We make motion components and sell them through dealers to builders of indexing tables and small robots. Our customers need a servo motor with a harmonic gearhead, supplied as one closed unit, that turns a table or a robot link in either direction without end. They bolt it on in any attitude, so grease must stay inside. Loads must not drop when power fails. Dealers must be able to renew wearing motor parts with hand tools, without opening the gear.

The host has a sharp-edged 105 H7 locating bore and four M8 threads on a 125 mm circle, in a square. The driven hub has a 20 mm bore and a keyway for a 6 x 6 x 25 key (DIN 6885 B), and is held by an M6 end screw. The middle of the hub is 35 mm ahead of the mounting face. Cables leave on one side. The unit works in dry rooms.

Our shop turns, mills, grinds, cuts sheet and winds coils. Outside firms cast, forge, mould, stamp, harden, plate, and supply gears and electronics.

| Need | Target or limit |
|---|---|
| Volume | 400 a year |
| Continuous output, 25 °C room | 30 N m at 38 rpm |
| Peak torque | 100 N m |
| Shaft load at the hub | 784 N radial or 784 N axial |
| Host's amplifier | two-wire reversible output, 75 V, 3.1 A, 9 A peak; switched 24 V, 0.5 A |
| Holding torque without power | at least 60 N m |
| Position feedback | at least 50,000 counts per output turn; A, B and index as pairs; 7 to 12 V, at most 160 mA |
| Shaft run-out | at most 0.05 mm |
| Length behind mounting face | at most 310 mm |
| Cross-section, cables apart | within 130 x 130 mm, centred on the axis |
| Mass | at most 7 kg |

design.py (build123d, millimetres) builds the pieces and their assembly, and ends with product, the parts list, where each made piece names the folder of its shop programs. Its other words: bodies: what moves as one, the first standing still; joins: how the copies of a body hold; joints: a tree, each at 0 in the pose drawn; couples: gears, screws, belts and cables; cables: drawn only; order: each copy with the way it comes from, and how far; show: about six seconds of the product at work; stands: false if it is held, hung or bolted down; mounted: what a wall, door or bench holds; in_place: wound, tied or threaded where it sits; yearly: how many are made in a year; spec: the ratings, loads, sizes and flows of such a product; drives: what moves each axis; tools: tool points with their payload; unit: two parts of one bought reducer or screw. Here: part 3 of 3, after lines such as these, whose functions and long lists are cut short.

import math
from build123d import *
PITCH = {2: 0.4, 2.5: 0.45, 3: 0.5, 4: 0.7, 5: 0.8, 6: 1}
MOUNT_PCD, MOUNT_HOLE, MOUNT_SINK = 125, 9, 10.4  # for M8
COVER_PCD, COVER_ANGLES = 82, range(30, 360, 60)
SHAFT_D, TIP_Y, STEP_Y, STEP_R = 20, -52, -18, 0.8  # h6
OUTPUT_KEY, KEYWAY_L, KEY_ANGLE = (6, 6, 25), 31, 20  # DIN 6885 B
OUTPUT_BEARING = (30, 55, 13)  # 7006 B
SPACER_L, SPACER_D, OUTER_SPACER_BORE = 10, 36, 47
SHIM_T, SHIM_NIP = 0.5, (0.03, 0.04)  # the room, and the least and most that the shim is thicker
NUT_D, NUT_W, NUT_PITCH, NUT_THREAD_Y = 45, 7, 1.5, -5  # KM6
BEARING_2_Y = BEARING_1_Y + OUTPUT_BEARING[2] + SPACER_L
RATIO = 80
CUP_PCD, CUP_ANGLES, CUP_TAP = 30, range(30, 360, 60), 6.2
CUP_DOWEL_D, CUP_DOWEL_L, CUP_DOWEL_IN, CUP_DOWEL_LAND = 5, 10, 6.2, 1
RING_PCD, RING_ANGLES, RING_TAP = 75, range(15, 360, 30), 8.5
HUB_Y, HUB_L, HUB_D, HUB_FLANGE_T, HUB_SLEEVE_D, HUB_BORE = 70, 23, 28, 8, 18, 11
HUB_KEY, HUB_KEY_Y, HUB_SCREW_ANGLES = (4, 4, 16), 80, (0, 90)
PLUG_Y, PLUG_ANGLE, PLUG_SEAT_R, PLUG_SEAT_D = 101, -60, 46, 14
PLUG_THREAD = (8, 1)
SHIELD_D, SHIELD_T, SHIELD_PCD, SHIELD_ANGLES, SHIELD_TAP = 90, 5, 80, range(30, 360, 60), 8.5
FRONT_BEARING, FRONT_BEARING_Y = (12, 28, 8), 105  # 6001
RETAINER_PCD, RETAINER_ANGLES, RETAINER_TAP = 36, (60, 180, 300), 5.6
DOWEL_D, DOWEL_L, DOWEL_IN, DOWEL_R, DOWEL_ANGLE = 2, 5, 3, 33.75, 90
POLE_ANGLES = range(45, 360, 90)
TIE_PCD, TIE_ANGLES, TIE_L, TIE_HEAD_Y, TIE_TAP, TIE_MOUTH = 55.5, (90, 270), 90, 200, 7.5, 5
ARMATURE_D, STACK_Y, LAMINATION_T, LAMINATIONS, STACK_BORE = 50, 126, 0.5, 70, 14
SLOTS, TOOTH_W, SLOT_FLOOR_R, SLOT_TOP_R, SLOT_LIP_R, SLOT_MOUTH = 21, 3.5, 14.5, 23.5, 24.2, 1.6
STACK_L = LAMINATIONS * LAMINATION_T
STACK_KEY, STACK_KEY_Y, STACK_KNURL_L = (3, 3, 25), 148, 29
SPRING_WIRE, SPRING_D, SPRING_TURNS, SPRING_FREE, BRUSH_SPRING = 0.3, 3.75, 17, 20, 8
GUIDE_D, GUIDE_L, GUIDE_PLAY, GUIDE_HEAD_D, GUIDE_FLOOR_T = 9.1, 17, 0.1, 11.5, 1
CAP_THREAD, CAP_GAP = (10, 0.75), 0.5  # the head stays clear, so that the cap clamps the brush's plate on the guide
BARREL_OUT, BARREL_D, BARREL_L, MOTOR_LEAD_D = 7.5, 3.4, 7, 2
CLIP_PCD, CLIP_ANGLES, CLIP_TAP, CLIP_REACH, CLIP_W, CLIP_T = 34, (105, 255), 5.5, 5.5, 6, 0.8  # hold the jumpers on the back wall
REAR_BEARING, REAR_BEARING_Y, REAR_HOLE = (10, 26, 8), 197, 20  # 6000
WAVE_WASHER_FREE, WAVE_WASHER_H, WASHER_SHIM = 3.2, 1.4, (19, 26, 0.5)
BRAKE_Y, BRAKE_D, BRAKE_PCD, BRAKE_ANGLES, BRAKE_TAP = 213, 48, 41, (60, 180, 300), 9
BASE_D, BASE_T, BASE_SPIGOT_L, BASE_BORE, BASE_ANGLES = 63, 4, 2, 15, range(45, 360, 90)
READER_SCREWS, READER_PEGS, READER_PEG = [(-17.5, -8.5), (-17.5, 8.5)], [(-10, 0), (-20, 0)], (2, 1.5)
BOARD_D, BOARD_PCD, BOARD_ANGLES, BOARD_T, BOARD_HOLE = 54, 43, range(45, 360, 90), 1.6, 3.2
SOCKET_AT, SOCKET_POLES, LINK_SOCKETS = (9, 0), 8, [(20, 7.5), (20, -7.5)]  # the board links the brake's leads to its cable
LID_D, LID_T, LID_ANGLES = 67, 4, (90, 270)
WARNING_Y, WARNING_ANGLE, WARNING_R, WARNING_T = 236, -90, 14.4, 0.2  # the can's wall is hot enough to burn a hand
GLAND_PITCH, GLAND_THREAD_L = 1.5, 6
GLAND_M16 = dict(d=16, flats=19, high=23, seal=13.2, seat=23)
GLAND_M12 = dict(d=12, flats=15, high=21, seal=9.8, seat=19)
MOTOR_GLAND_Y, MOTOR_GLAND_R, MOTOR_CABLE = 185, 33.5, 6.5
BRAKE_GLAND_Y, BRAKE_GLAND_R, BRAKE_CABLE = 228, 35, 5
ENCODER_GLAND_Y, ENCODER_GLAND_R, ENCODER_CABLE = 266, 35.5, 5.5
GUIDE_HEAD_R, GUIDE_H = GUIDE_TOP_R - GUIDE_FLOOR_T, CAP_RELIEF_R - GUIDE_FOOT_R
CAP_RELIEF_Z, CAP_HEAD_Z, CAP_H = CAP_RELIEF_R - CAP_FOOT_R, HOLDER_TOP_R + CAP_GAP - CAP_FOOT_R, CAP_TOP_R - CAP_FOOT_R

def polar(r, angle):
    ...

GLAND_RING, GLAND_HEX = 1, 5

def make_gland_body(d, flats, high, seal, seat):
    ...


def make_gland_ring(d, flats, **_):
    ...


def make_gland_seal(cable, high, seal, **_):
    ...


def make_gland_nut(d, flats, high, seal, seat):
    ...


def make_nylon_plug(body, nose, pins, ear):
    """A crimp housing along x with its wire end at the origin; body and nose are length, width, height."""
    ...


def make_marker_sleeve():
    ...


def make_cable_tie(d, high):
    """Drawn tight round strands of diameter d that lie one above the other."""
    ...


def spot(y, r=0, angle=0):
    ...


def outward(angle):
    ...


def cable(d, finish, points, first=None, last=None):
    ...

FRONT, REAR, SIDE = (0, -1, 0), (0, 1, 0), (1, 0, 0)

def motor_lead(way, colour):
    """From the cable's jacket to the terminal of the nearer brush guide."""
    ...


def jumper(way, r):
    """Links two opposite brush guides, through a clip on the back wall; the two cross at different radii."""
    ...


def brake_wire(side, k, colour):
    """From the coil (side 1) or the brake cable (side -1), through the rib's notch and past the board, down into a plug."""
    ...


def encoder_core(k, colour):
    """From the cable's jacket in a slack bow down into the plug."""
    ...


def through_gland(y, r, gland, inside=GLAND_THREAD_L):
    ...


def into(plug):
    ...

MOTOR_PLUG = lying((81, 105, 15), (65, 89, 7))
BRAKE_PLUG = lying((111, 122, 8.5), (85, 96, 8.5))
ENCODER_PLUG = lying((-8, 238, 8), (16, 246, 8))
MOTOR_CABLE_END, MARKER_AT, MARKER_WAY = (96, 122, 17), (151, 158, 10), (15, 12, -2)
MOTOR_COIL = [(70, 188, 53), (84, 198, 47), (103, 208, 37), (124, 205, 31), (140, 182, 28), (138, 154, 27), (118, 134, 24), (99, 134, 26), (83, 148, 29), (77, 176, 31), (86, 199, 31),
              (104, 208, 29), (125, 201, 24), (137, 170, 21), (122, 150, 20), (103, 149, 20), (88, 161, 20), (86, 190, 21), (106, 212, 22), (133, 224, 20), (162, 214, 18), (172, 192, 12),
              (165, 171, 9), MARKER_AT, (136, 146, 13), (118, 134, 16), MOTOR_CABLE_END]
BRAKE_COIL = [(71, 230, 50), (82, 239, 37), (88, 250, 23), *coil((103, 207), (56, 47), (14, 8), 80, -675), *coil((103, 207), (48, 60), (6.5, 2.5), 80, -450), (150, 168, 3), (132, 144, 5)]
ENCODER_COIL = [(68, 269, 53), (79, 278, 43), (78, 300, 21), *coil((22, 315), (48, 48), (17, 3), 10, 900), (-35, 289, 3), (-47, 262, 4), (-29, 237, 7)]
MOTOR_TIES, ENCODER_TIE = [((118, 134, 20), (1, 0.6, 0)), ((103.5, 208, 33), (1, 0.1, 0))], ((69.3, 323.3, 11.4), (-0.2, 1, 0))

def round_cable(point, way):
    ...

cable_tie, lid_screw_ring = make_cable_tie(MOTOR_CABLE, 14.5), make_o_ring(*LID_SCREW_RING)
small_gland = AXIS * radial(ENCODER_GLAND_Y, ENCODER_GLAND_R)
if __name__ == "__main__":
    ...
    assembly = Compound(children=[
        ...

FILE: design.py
        small_gland * make_gland_body(**GLAND_M12),  # Small gland body-1
        small_gland * make_gland_ring(**GLAND_M12),  # Small gland ring-1
        small_gland * make_gland_nut(**GLAND_M12),  # Small gland nut-1
        small_gland * make_gland_seal(ENCODER_CABLE, **GLAND_M12),  # Encoder gland seal-1
        MOTOR_PLUG * make_nylon_plug((10, 9, 13), (17, 8, 11.5), [(0, -3), (0, 3)], 4),  # Motor plug-1
        BRAKE_PLUG * make_nylon_plug((24, 7, 9), (12, 5.5, 7.5), [(0, -1.8), (0, 1.8)], 4),  # Brake plug-1
        ENCODER_PLUG * make_nylon_plug((14, 13, 12), (11, 11.5, 11), [(y, z) for y in (-3.4, 0, 3.4) for z in (-3.4, 0, 3.4)], 2),  # Encoder plug-1
        round_cable(MARKER_AT, MARKER_WAY) * make_marker_sleeve(),  # Marker sleeve-1
        *[round_cable(*tie) * cable_tie for tie in MOTOR_TIES],  # Motor cable tie
        round_cable(*ENCODER_TIE) * make_cable_tie(ENCODER_CABLE, 16.7),  # Encoder cable tie-1
    ])


def copies(name, count):
    return [f"{name}-{k + 1}" for k in range(count)]


def one(*names):
    return [f"{name}-1" for name in names]


def made(name, material, finish, **more):
    return {name: {"folder": name.lower().replace(" ", "_"), "material": material, "finish": finish, **more}}


def bought(name, sold_as, material, finish, grams, **more):
    return {name: {"bought": sold_as, "material": material, "finish": finish, "grams": grams, **more}}


def standard(name, sold_as, finish="blackened steel"):
    return {name: {"bought": sold_as, "finish": finish}}


def thread(male, d, pitch, start, end):
    return {"male": male, "d": d, "pitch": pitch, "from": list(start), "to": list(end)}


def put(names, way, travel):
    return {"put": names, "from": list(way), "travel": travel}


def group(name, steps, way, travel):
    return [{"group": name, "steps": steps}, put(["@" + name], way, travel)]


PAINT, ALUMINIUM = "#323e4c paint", "aluminium 6061-T6"
GEAR_SET = "strain wave reducer, cup component set 25 with sliding coupling, 80 to 1, 63 N m"
OUTPUT_PAIR = "angular contact ball bearing 7006 B, 40 degrees, 30 x 55 x 13, matched for back to back"
FRONT_6001, REAR_6000 = (f"deep groove ball bearing {code}-2Z C3, {bore} x {d} x {w}, motor grease to 150 C" for code, (bore, d, w) in ((6001, FRONT_BEARING), (6000, REAR_BEARING)))
BRUSH = f"motor carbon brush 4 x 6 x 11, with coiled lead, cap and spring of free length {SPRING_FREE}, 0.1 N/mm"
BRAKE = "spring-applied servo brake 1 N m, 24 V 7 W, 48 x 27, for a square hub, with leads"
COMMUTATOR = "moulded commutator, 21 bars, 28 x 12 x 15, with keyway"
LARGE_GLAND = "cable gland M16 x 1.5, short thread, cable 4.5 to 10 mm, nylon, IP68"
SMALL_GLAND = "cable gland M12 x 1.5, short thread, cable 3.5 to 7 mm, nylon, IP68"
BOARD_CONNECTOR, LINK_CONNECTOR = (f"wire-to-board connector GH, {poles} poles, 1.25 mm, top entry, latching, 1 A, 105 C" for poles in (SOCKET_POLES, 2))
BRUSH_PARTS = ("Brush plate", "Brush spring", "Brush lead", "Brush carbon")
WAVE_GENERATOR = one("Wave generator bearing", "Wave generator cam", "Coupling slider", "Coupling hub", "Coupling retainer")
FRONT_BEARING_RINGS, REAR_BEARING_RINGS = (one(f"{where} bearing inner ring", f"{where} bearing outer ring") for where in ("Front", "Rear"))
POLES = len(POLE_ANGLES)
PACK = ["End lamination-1", *copies("Lamination", LAMINATIONS), "End lamination-2"]
ON_THE_KNURL = copies("Lamination", round(STACK_KNURL_L / LAMINATION_T))

product = {
    "name": "DC servo actuator with size 25 strain wave gear",
    "yearly": 400,
    "pieces": {
        **made("Front housing", ALUMINIUM, PAINT),
        **made("Bearing cover", "steel C45", "nickel"),
        **made("Output shaft", "alloy steel 42CrMo4", "bright steel"),
        **made("Bearing spacer", "steel C45", "blackened steel"),
        **made("Outer spacer", "steel C45", "blackened steel"),
        **made("Clamp ring", "steel C45", "blackened steel"),
        **made("Motor adapter", ALUMINIUM, PAINT),
        **made("Front shield", "steel C45", "blackened steel"),
        **made("Bearing retainer", "steel C45", "blackened steel"),
        **made("Magnet cage", ALUMINIUM, "aluminium"),
        **made("Motor tube", "mild steel S235", PAINT),
        **made("Rear shield", ALUMINIUM, PAINT),
        **made("Motor shaft", "alloy steel 42CrMo4", "bright steel"),
        **made("Lamination", "electrical steel M400-50A", "grey steel"),
        **made("End lamination", "card", "#e6dcb8 plastic"),
        **made("Brush guide", "brass C360", "brass", threads=[thread(False, *CAP_THREAD, (0, 0, GUIDE_H), (0, 0, GUIDE_L))]),
        **made("Brush holder", "PBT-GF30 V0", "#262f3a plastic"),
        **made("Brush cap", "phenolic laminate", "#262f3a plastic", threads=[thread(True, *CAP_THREAD, (0, 0, CAP_RELIEF_Z), (0, 0, 0))]),
        **made("Encoder base", ALUMINIUM, "aluminium"),
        **made("Disc hub", ALUMINIUM, "aluminium"),
        **made("Encoder shroud", "phenolic laminate", "black plastic"),
        **made("Encoder board", "FR4", "green"),
        **made("Rear can", ALUMINIUM, PAINT),
        **made("Can lid", ALUMINIUM, PAINT),
        **made("Rating label", "aluminium 1050-H14", "aluminium"),
        **bought("Circular spline", GEAR_SET, "ductile iron", "grey steel", 200),
        **bought("Flexspline", GEAR_SET, "alloy steel", "bright steel", 70),
        **bought("Wave generator bearing", GEAR_SET, "bearing steel", "bright steel", 52),
        **bought("Wave generator cam", GEAR_SET, "steel C45", "steel", 78),
        **bought("Coupling slider", GEAR_SET, "steel C45", "blackened steel", 10),
        **bought("Coupling hub", GEAR_SET, "steel C45", "steel", 45, threads=[thread(False, 4, PITCH[4], (*polar(HUB_D / 2, a), HUB_FLANGE_T / 2), (*polar(HUB_BORE / 2, a), HUB_FLANGE_T / 2)) for a in HUB_SCREW_ANGLES]),
        **bought("Coupling retainer", GEAR_SET, "spring steel", "blackened steel", 2),
        **bought("Output bearing inner ring", OUTPUT_PAIR, "bearing steel", "bright steel", 38),
        **bought("Output bearing outer ring", OUTPUT_PAIR, "bearing steel", "bright steel", 80),
        # The motor's bearings have C3 clearance, as the tight journals and the armature's heat take up a normal one.
        **bought("Front bearing inner ring", FRONT_6001, "bearing steel", "bright steel", 6),
        **bought("Front bearing outer ring", FRONT_6001, "bearing steel", "bright steel", 16),
        **bought("Rear bearing inner ring", REAR_6000, "bearing steel", "bright steel", 5),
        **bought("Rear bearing outer ring", REAR_6000, "bearing steel", "bright steel", 14),
        **bought("Locknut", "bearing locknut KM6, M30 x 1.5, self-locking", "steel C45", "blackened steel", 43, threads=[thread(False, OUTPUT_BEARING[0], NUT_PITCH, (0, 0, 0), (0, 0, NUT_W))]),
        **bought("Preload shim", f"bearing shim ring 48 x 55 x 0.5, steel, picked {SHIM_NIP[0]} to {SHIM_NIP[1]} over its room", "spring steel", "steel", 2.2),
        **bought("Output seal", "rotary shaft seal 25 x 45 x 7, type AS, nbr", "rubber", "black rubber", 16),
        **bought("Motor seal", "rotary shaft seal 15 x 26 x 7, type A, fkm", "rubber", "black rubber", 5.5),

        **bought("Seal sleeve", "inner ring IR 12 x 15 x 12, hardened and plunge ground", "bearing steel", "bright steel", 5.8),
        **bought("Washer shim", "shim ring 19 x 26 x 0.5, steel, DIN 988", "spring steel", "steel", 0.95),
        **standard("Housing O-ring", "ORING 85x1.5", "black rubber"),
        **standard("Shield O-ring", "ORING 87x1.5", "black rubber"),
        **standard("Cover O-ring", "ORING 55x1.5", "black rubber"),
        **standard("Screw O-ring", "ORING 5x1", "black rubber"),
        **standard("Tube O-ring", "ORING 61x1.5", "black rubber"),
        **standard("Can O-ring", "ORING 63x1.5", "black rubber"),
        **standard("Lid O-ring", "ORING 64x1.5", "black rubber"),
        **standard("Lid screw O-ring", "ORING 3x1", "black rubber"),
        **standard("Cap O-ring", "ORING 9x1", "black rubber"),
        **bought("Output key", "square-ended parallel key DIN6885 B 6 x 6 x 25, steel C45", "steel C45", "bright steel", 7.06),
        **bought("Hub key", "parallel key DIN6885 A 4 x 4 x 16, steel C45", "steel C45", "bright steel", 1.9),
        **bought("Brake key", "parallel key DIN6885 A 2 x 2 x 8, steel C45", "steel C45", "bright steel", 0.24),
        **bought("Stack key", "parallel key DIN6885 A 3 x 3 x 25, steel C45", "steel C45", "bright steel", 1.7),
        **bought("Commutator key", "parallel key DIN6885 A 3 x 3 x 14, steel C45", "steel C45", "bright steel", 0.94),
        **bought("Shaft circlip", "shaft circlip DIN 471 8 x 0.8, groove 7.6 x 0.9", "spring steel", "blackened spring steel", 0.235, flexible=True),
        **bought("Wave washer", f"wave spring washer for bearing 6000, 25.6 x 21.4 x 0.3, 40 N, free height {WAVE_WASHER_FREE}", "spring steel", "bright steel", 0.365, flexible=True),
        **bought("Disc washer", "large or penny washer ISO7093 M3, 9 x 0.8, zinc steel", "mild steel", "zinc steel", 0.35),
        **bought("End washer", "thick shaft end washer M4, 4.3 x 16 x 3, steel C45, hardened", "steel C45", "blackened steel", 4.4),
        # The plug, its ring and the screws of can and lid are painted over once they are in.
        **bought("Grease plug", "screw plug DIN908 M8x1, steel, hexagon socket 4", "mild steel S235", PAINT, 5.1, threads=[thread(True, *PLUG_THREAD, (0, 0, -1.5), (0, 0, -8))]),
        **bought("Plug ring", "flat sealing ring DIN 7603 8 x 11.5 x 1, copper, for M8", "copper", PAINT, 0.45),
        **standard("Tube dowel", f"ISO2338 {DOWEL_D}x{DOWEL_L}", "steel"),
        **bought("Cup dowel", f"diamond locating pin {CUP_DOWEL_D} x {CUP_DOWEL_L}, press-fit shank m6, hardened and ground", "bearing steel", "steel", 1.3),
        **standard("Cover screw", "ISO4762 M4x10"),
        **standard("Cup screw", "ISO4762 M5x12"),
        **standard("Ring gear screw", "ISO4762 M4x25"),
        **standard("Motor screw", "ISO4762 M4x12"),
        **standard("End screw", "ISO4762 M4x10"),
        **standard("Tie bolt", f"ISO4762 M4x{TIE_L}"),
        **standard("Retainer screw", "ISO10642 M3x8"),
        **standard("Clip screw", "ISO4762 M3x6"),
        **standard("Brake screw", "ISO4762 M3x35"),
        **standard("Base screw", "ISO4762 M3x10"),
        **standard("Disc screw", "ISO4762 M3x8"),
        **standard("Board screw", "ISO4762 M3x16"),
        **standard("Read head screw", "ISO4762 M2x6"),
        **standard("Can screw", "ISO10642 M3x8", PAINT),
        **standard("Lid screw", "ISO10642 M3x40", PAINT),
        **standard("Hub set screw", "ISO4026 M4x6"),
        **bought("Stator magnet", "rare earth arc magnet for a DC motor stator, SmCo5 grade YX-20, Br 0.90 to 0.94 T, R30 x R25.5 x 37, 64 degrees, two of each polarity", "samarium cobalt", "nickel", 43),
        **bought("Armature winding", "enamelled copper wire 0.5 mm, class F, 64 m: rotor winding of the 75 V 3.1 A motor, 21 coils of 19 turns", "copper wire", "copper", 118),
        **bought("Front insulating sleeve", "epoxy glass tube 16 x 18 x 9, class F", "epoxy glass", "#c9cf8e plastic", 0.85),
        **bought("Rear insulating sleeve", "epoxy glass tube 14 x 18 x 10, class F", "epoxy glass", "#c9cf8e plastic", 1.85),
        **bought("Slot liner", "formed slot liner, aramid paper 0.2 mm, class F", "aramid paper", "#e6dcb8 plastic", 0.13, flexible=True),
        **bought("Slot wedge", "slot wedge strip, aramid board 0.5 mm, class F", "aramid paper", "#e6dcb8 plastic", 0.05),
        **bought("Lashing", "polyester lacing cord 0.8 mm, varnished", "polyester cord", "#6b4a2a plastic", 0.4),
        **bought("Commutator bars", COMMUTATOR, "copper", "copper", 32),
        **bought("Commutator core", COMMUTATOR, "bakelite", "#4a2c1a plastic", 6),
        **bought("Brush plate", BRUSH, "brass", "brass", 0.35),
        **bought("Brush spring", BRUSH, "stainless spring steel 301", "steel", 0.1, flexible=True),
        **bought("Brush lead", BRUSH, "copper rope", "copper", 0.07, flexible=True),
        **bought("Brush carbon", BRUSH, "carbon graphite", "black", 0.45),
        **bought("Brush terminal", "brush holder clip terminal, 8.6 mm, with crimp barrel for 1.25 mm2, 15 A", "phosphor bronze", "brass", 0.65, flexible=True),
        **bought("Jumper clip", "nylon P-clip 2 mm, 6 wide, M3, heat stabilised", "pa66", "black plastic", 0.1),
        **bought("Brake body", BRAKE, "mild steel S235", "zinc steel", 205),
        **bought("Brake plate", BRAKE, "mild steel S235", "grey steel", 30),
        **bought("Brake disc", BRAKE, "friction lining", "black", 7),
        **bought("Brake hub", "square brake hub 14 x 10, bore 8 with keyway", "steel C45", "blackened steel", 10.5),
        **bought("Code disc", "glass code disc 30 x 10 x 1, 200 lines and index", "glass", "clear", 1.6),
        **bought("Encoder read head", "optical encoder read head, 3 channels, 200 lines, 5 V 0.15 W, to 115 C, with locating pegs", "PPS-GF40", "black plastic", 2),
        **bought("Head socket", "low-profile pin socket 1 x 5, 2.54 mm pitch, 5 mm high, 125 C", "pa66", "black plastic", 0.3),
        **bought("Board socket", BOARD_CONNECTOR, "pa66", "#ebe6d2 plastic", 0.25),
        **bought("Board plug", BOARD_CONNECTOR, "pa66", "white plastic", 0.25),
        **bought("Link socket", LINK_CONNECTOR, "pa66", "#ebe6d2 plastic", 0.1),
        **bought("Link plug", LINK_CONNECTOR, "pa66", "white plastic", 0.09),
        # The board's small resistors and capacitors aren't listed.
        **bought("Line driver", "quad differential line driver RS-422, 5 V, SO16, to 125 C", "epoxy", "black plastic", 0.15),
        **bought("Voltage converter", "step-down converter module with built-in coil, 7 to 12 V in, 5 V 0.5 A out, 3 x 3.8 x 1.6, to 125 C", "epoxy", "black plastic", 0.05),
        **bought("Large gland body", LARGE_GLAND, "pa6", "black plastic", 3, threads=[thread(True, GLAND_M16["d"], GLAND_PITCH, (0, 0, GLAND_RING), (0, 0, -GLAND_THREAD_L))]),
        **bought("Large gland ring", LARGE_GLAND, "rubber", "black rubber", 0.1),
        **bought("Large gland nut", LARGE_GLAND, "pa6", "black plastic", 2.2),
        **bought("Motor gland seal", LARGE_GLAND, "rubber", "black rubber", 1.5),
        **bought("Brake gland seal", LARGE_GLAND, "rubber", "black rubber", 1.5),
        **bought("Small gland body", SMALL_GLAND, "pa6", "black plastic", 2, threads=[thread(True, GLAND_M12["d"], GLAND_PITCH, (0, 0, GLAND_RING), (0, 0, -GLAND_THREAD_L))]),
        **bought("Small gland ring", SMALL_GLAND, "rubber", "black rubber", 0.1),
        **bought("Small gland nut", SMALL_GLAND, "pa6", "black plastic", 1.3),
        **bought("Encoder gland seal", SMALL_GLAND, "rubber", "black rubber", 0.6),
        **bought("Motor plug", "nylon crimp plug, 2 poles, keyed, 250 V 12 A", "pa66", "#e9e8d8 plastic", 3),
        **bought("Brake plug", "nylon crimp plug, 2 poles, keyed, 250 V 5 A", "pa66", "#e9e8d8 plastic", 2),
        **bought("Encoder plug", "nylon crimp plug, 9 poles, keyed, 250 V 5 A", "pa66", "#e4e0b8 plastic", 4),
        **bought("Marker sleeve", "cable marker tag, heat-shrink sleeve 6.5 x 18", "PVC", "white plastic", 0.4),
        **bought("Warning label", "hot-surface warning sign ISO 7010 W017, triangle 25 mm, self-adhesive polyester, to 150 C", "polyester film", "yellow plastic", 0.07),
        **bought("Motor cable tie", "cable tie 2.5 x 100, nylon, 80 N", "pa66", "black plastic", 0.3, flexible=True),
        **bought("Encoder cable tie", "cable tie 2.5 x 160, nylon, 80 N", "pa66", "black plastic", 0.3, flexible=True),
    },
    "bodies": {
        "frame": one("Front housing"),
        "output": [*one("Output shaft", "Output key", "Bearing spacer", "Locknut", "Flexspline", "Clamp ring", "Cup dowel"), *copies("Output bearing inner ring", 2), *copies("Cup screw", len(CUP_ANGLES))],
        "rotor": [*one("Motor shaft", "Armature winding", "Lashing", "Commutator bars", "Commutator core", "Front bearing inner ring", "Rear bearing inner ring", "Seal sleeve", "Hub key", "Stack key",
                       "Commutator key", "Front insulating sleeve", "Rear insulating sleeve", "End washer", "End screw", "Brake disc", "Brake hub", "Brake key", "Shaft circlip", "Disc hub", "Code disc",
                       "Disc washer", "Disc screw"),
                  *WAVE_GENERATOR, *copies("Hub set screw", 2), *PACK, *copies("Slot liner", SLOTS), *copies("Slot wedge", SLOTS)],
    },
    # Every screw is set with medium thread locker, which isn't listed
    "joins": [
        ["Output seal-1", "Bearing cover-1", "press"], ["Motor seal-1", "Front shield-1", "press"],
        ["Tube dowel-1", "Front shield-1", "press"], ["Tube dowel-2", "Rear shield-1", "press"], ["Tube dowel-3", "Front shield-1", "press"],
        *[[ring, "Output shaft-1", "press"] for ring in copies("Output bearing inner ring", 2)],
        *[[ring, "Front housing-1", "press"] for ring in copies("Output bearing outer ring", 2)],
        *[[name, "Output shaft-1", "press"] for name in one("Output key", "Cup dowel")],
        *[[name, "Motor shaft-1", "press"] for name in [*one("Front bearing inner ring", "Rear bearing inner ring", "Commutator core"), *ON_THE_KNURL]],
        *[[name, "Motor shaft-1", "press"] for name in one("Hub key", "Stack key", "Commutator key", "Brake key")],
        ["Seal sleeve-1", "Motor shaft-1", "glue"],  # anaerobic retaining compound; the end screw clamps it
        *[[sheet, following, "glue"] for sheet, following in zip(PACK, PACK[1:])],  # bonding varnish
        *[[name, "Motor tube-1", "glue"] for name in copies("Stator magnet", POLES) + one("Magnet cage")],
        *[[sleeve, "Motor shaft-1", "glue"] for sleeve in one("Front insulating sleeve", "Rear insulating sleeve")],
        *[[strip, "Armature winding-1", "glue"] for strip in copies("Slot liner", SLOTS) + copies("Slot wedge", SLOTS)],  # the varnish
        ["Armature winding-1", "Commutator bars-1", "solder"], ["Lashing-1", "Armature winding-1", "tie"],
        *[[f"Brush holder-{k}", f"Brush guide-{k}", "overmould"] for k in range(1, POLES + 1)],
        *[[f"Brush terminal-{k}", f"Brush guide-{k}", "clamp"] for k in range(1, POLES + 1)],
        *[[holder, "Rear shield-1", "glue"] for holder in copies("Brush holder", POLES)],
        *[[part, "Encoder board-1", "solder"] for part in one("Head socket", "Board socket", "Line driver", "Voltage converter") + copies("Link socket", len(LINK_SOCKETS))],
        ["Code disc-1", "Disc hub-1", "glue"], ["Rating label-1", "Motor adapter-1", "glue"], ["Warning label-1", "Rear can-1", "glue"],
    ],
    "joints": [
        {"name": "output", "type": "hinge", "on": "frame", "moves": "output", "at": spot(BEARING_2_Y - SPACER_L / 2), "axis": list(FRONT)},
        {"name": "rotor", "type": "hinge", "on": "frame", "moves": "rotor", "at": spot(STACK_Y + STACK_L / 2), "axis": list(FRONT)},
    ],
    "couples": [{"follows": "rotor", "drive": "output", "ratio": -RATIO, "between": ["Wave generator bearing-1", "Flexspline-1"], "unit": True}],
    # 798 conductors in two paths and 0.83 mWb a pole give 0.21 N m/A, and 1.85 ohm hot. 0.53 N m net at 3040 rpm takes 2.9 A and 74 V.
    # Through 80 to 1 at 72 % that is 30 N m, and 104 N m at 9 A.
    "drives": [{"joint": "output", "by": ["Stator magnet-1", "Armature winding-1"], "rated": 30, "peak": 100, "speed": 228, "brake": True}],
    "tools": [{"on": "Output shaft-1", "at": spot((TIP_Y + STEP_Y) / 2), "payload_kg": 80}],
    # The unit is for dry rooms, and is earthed through its bare mounting face.
    # Rails, all isolated and fused in the amplifier in the host's cabinet, whose stop button cuts the first two:
    #   armature, 75 V, 3.1 A (limited to 9 A), four-quadrant output: motor plug, motor cable 2 x 1.25 mm2, white and black lead, two clip terminals, jumpers to the opposite two
    #   brake, 24 V, 0.3 A, brake output with varistor: brake plug, brake cable, link socket 2, two tracks of the board, link socket 1, two coil leads
    #   encoder, 7 to 12 V, 0.14 A at most: encoder plug, encoder cable 8 x 0.14 mm2, board socket, 5 V step-down converter, read head and line driver; A, B and index return as pairs
    "cables": [
        cable(MOTOR_CABLE, "black rubber", [*through_gland(MOTOR_GLAND_Y, MOTOR_GLAND_R, GLAND_M16, 3.5), *MOTOR_COIL], SIDE),
        cable(BRAKE_CABLE, "black rubber", [*through_gland(BRAKE_GLAND_Y, BRAKE_GLAND_R, GLAND_M16, 1), *BRAKE_COIL, *into(BRAKE_PLUG)], SIDE),
        cable(ENCODER_CABLE, "black rubber", [*through_gland(ENCODER_GLAND_Y, ENCODER_GLAND_R, GLAND_M12), *ENCODER_COIL, *into(ENCODER_PLUG)], SIDE),
        motor_lead(1, "white plastic"), motor_lead(-1, "black plastic"), jumper(1, 20), jumper(-1, 23),
        *[brake_wire(side, k, colour) for side in (1, -1) for k, colour in enumerate(("red plastic", "blue plastic"))],
        *[encoder_core(k, f"{colour} plastic") for k, colour in enumerate(("yellow", "orange", "brown", "blue", "green", "red", "black", "white"))],
        *[cable(MOTOR_LEAD_D, colour, [list(Vector(MOTOR_CABLE_END) + (0, 0, side)), list((MOTOR_PLUG * Pos(0, 0, 3 * side)).position)], (-2, -1, 0.2), MOTOR_PLUG.x_axis.direction)
          for side, colour in ((1, "white plastic"), (-1, "black plastic"))],
    ],
    "order": [
        {"put": one("Front housing")},
        # The open output bearings are each packed with 2 g of the gear's grease as they go on.
        # The housing is warmed to 100 C, and the shaft with its preloaded bearings drops in.
        *group("output shaft", [
            {"put": one("Output shaft")},
            put(one("Cup dowel"), REAR, 15),  # the press tool holds its lands square to the radius
            put(["Output bearing inner ring-2", "Output bearing outer ring-2"], FRONT, 95),
            put(one("Bearing spacer", "Outer spacer"), FRONT, 85),
            put(["Output bearing inner ring-1", "Output bearing outer ring-1"], FRONT, 75),
            put(one("Locknut"), FRONT, 60)], FRONT, 65),
        put(one("Cover O-ring"), FRONT, 60),
        put(one("Preload shim"), FRONT, 60),
        *group("cover", [{"put": one("Bearing cover")}, put(one("Output seal"), FRONT, 12)], FRONT, 60),
        put(copies("Cover screw", len(COVER_ANGLES)), FRONT, 20),
        put(one("Flexspline"), REAR, 40),
        put(one("Clamp ring"), REAR, 45),
        put(copies("Cup screw", len(CUP_ANGLES)), REAR, 50),
        put(one("Circular spline"), REAR, 20),
        put(one("Housing O-ring"), REAR, 15),
        put(one("Motor adapter"), REAR, 20),
        put(copies("Ring gear screw", len(RING_ANGLES)), REAR, 45),
        put(copies("Screw O-ring", len(SHIELD_ANGLES)), REAR, 10),
        *group("motor", [
            {"put": one("Front shield")},
            put(["Tube dowel-1", "Tube dowel-3"], REAR, 10),
            put(FRONT_BEARING_RINGS, REAR, 20),
            put(one("Bearing retainer"), REAR, 10),
            put(copies("Retainer screw", len(RETAINER_ANGLES)), REAR, 12),
            put(one("Magnet cage"), REAR, 10),
            *group("tube", [{"put": one("Motor tube")}, put(["Tube O-ring-1"], FRONT, 8), put(["Tube O-ring-2"], REAR, 10)], REAR, 25),
            put(copies("Stator magnet", POLES), REAR, 50),
            # The armature goes in on a mandrel in its end thread, with a foil of 0.3 mm in the air gap that is drawn out afterwards.
            *group("armature", [
                {"put": one("Motor shaft")},
                put(one("Stack key"), SIDE, 10),
                # The laminations are stacked on a keyed mandrel, bonded, and pressed on as one pack.
                *group("pack", [{"put": PACK[:1]}, *[put([sheet], REAR, 5) for sheet in PACK[1:]]], REAR, 135),
                put(one("Front insulating sleeve"), FRONT, 60),
                put(one("Rear insulating sleeve"), REAR, 100),
                put(copies("Slot liner", SLOTS), REAR, 135),
                put(one("Commutator key"), SIDE, 30),
                put(one("Commutator bars", "Commutator core"), REAR, 90),
                {"put": one("Armature winding"), "in_place": "wound"},
                put(copies("Slot wedge", SLOTS), FRONT, 50),
                {"put": one("Lashing"), "in_place": "tied"},
                put(REAR_BEARING_RINGS, REAR, 65)], REAR, 100),
            put(one("Seal sleeve"), FRONT, 40),
            put(one("Motor seal"), FRONT, 35),
            # Each holder comes moulded round its guide. Leads and jumpers are crimped to their terminals on the bench, and the gland grips the motor cable from here on.
            *group("brush end", [
                {"put": one("Rear shield")},
                put(["Tube dowel-2"], outward(DOWEL_ANGLE), 8),
                put(one("Washer shim"), FRONT, 50),
                put(one("Wave washer"), FRONT, 50),
                *[step for k, a in enumerate(POLE_ANGLES, 1) for step in group(f"holder {k}", [{"put": [f"Brush guide-{k}"]}, put([f"Brush holder-{k}"], outward(a + 180), 25)], outward(a), 25)],
                put(["Large gland body-1", "Large gland ring-1", "Large gland nut-1", "Motor gland seal-1"], SIDE, 15),
                *[put([f"Brush terminal-{k}"], outward(a + 180), 8) for k, a in enumerate(POLE_ANGLES, 1)],
                put(copies("Jumper clip", len(CLIP_ANGLES)), FRONT, 40),
                put(copies("Clip screw", len(CLIP_ANGLES)), FRONT, 40)], REAR, 100),
            put(copies("Tie bolt", len(TIE_ANGLES)), REAR, 105),
            *[put([f"{part}-{k}" for part in BRUSH_PARTS], outward(a), 30) for k, a in enumerate(POLE_ANGLES, 1)],
            *[step for k, a in enumerate(POLE_ANGLES, 1) for step in group(f"cap {k}", [{"put": [f"Brush cap-{k}"]}, put([f"Cap O-ring-{k}"], outward(a + 180), 6)], outward(a), 10)],
            put(one("Brake key"), SIDE, 40),
            put(one("Brake hub"), REAR, 30),
            put(one("Shaft circlip"), REAR, 20),
            put(one("Brake body", "Brake plate", "Brake disc"), REAR, 50),
            put(copies("Brake screw", len(BRAKE_ANGLES)), REAR, 55),
            # The can comes with its two cables gripped in their glands. The three small plugs hang out of its open end until the board is in.
            *group("can", [
                {"put": one("Rear can")},
                put(one("Can O-ring"), FRONT, 15),
                put(["Large gland body-2", "Large gland ring-2", "Large gland nut-2", "Brake gland seal-1"], SIDE, 15),
                put(one("Small gland body", "Small gland ring", "Small gland nut", "Encoder gland seal"), SIDE, 15)], REAR, 60),
            *[put([f"Can screw-{k}"], outward(a), 12) for k, a in enumerate(POLE_ANGLES, 1)],
            put(one("Encoder base"), REAR, 40),
            put(copies("Base screw", len(BASE_ANGLES)), REAR, 45),
            # The head is slid over the disc on the bench, and both are lowered together.
            *group("code wheel", [{"put": one("Disc hub")}, put(one("Code disc"), REAR, 10), put(one("Encoder read head"), outward(180), 15)], REAR, 35),
            put(copies("Read head screw", len(READER_SCREWS)), REAR, 35),
            put(one("Disc washer"), REAR, 25),
            put(one("Disc screw"), REAR, 35),
            put(one("Encoder shroud"), REAR, 30),
            *group("board", [
                {"put": one("Encoder board")},
                put(one("Head socket"), FRONT, 10),
                put(one("Board socket", "Line driver", "Voltage converter") + copies("Link socket", len(LINK_SOCKETS)), REAR, 10)], REAR, 30),
            put(copies("Board screw", len(BOARD_ANGLES)), REAR, 35),
            put(one("Board plug") + copies("Link plug", len(LINK_SOCKETS)), REAR, 20),
            *group("lid", [{"put": one("Can lid")}, put(one("Lid O-ring"), FRONT, 6), put(copies("Lid screw O-ring", len(LID_ANGLES)), REAR, 6)], REAR, 10),
            put(copies("Lid screw", len(LID_ANGLES)), REAR, 45),
            put(one("Hub key"), SIDE, 50),
            put(WAVE_GENERATOR, FRONT, 30),
            put(one("End washer"), FRONT, 10),
            put(one("End screw"), FRONT, 15),
            *[put([f"Hub set screw-{k}"], outward(a), 40) for k, a in enumerate(HUB_SCREW_ANGLES, 1)],
            put(one("Shield O-ring"), FRONT, 50)], REAR, 55),
        put(copies("Motor screw", len(SHIELD_ANGLES)), REAR, 20),
        put(one("Plug ring"), outward(PLUG_ANGLE), 10),
        put(one("Grease plug"), outward(PLUG_ANGLE), 15),
        put(one("Output key"), outward(KEY_ANGLE), 10),
        put(one("Rating label"), SIDE, 10),
        put(one("Warning label"), outward(WARNING_ANGLE), 10),
        put(one("Motor plug", "Brake plug", "Encoder plug", "Marker sleeve"), SIDE, 60),
        {"put": copies("Motor cable tie", len(MOTOR_TIES)) + one("Encoder cable tie"), "in_place": "tied"},
    ],
    "show": [
        {"move": {"output": 90}, "seconds": 0.8}, {"move": {"output": 180}, "seconds": 0.8}, {"move": {"output": 270}, "seconds": 0.8}, {"move": {"output": 360}, "seconds": 0.8},
        {"move": {"output": -90}, "seconds": 2, "steady": True}, {"move": {"output": 0}, "seconds": 0.8},
    ],
    "stands": False,
    "mounted": one("Front housing"),
    "spec": {"grams": 6100, "volts": 75, "watts": 232, "mates": [["Front housing-1", f"PCD {MOUNT_PCD}"], ["Output shaft-1", "M6"]],
             "loads": [{"on": "Output shaft-1", "newtons": 784, "way": [0, 0, -1], "at": spot((TIP_Y + STEP_Y) / 2)},
                       {"on": "Output shaft-1", "newtons": 784, "way": list(REAR), "at": spot(TIP_Y)},
                       {"joint": "output", "newton_metres": 100}]},
}
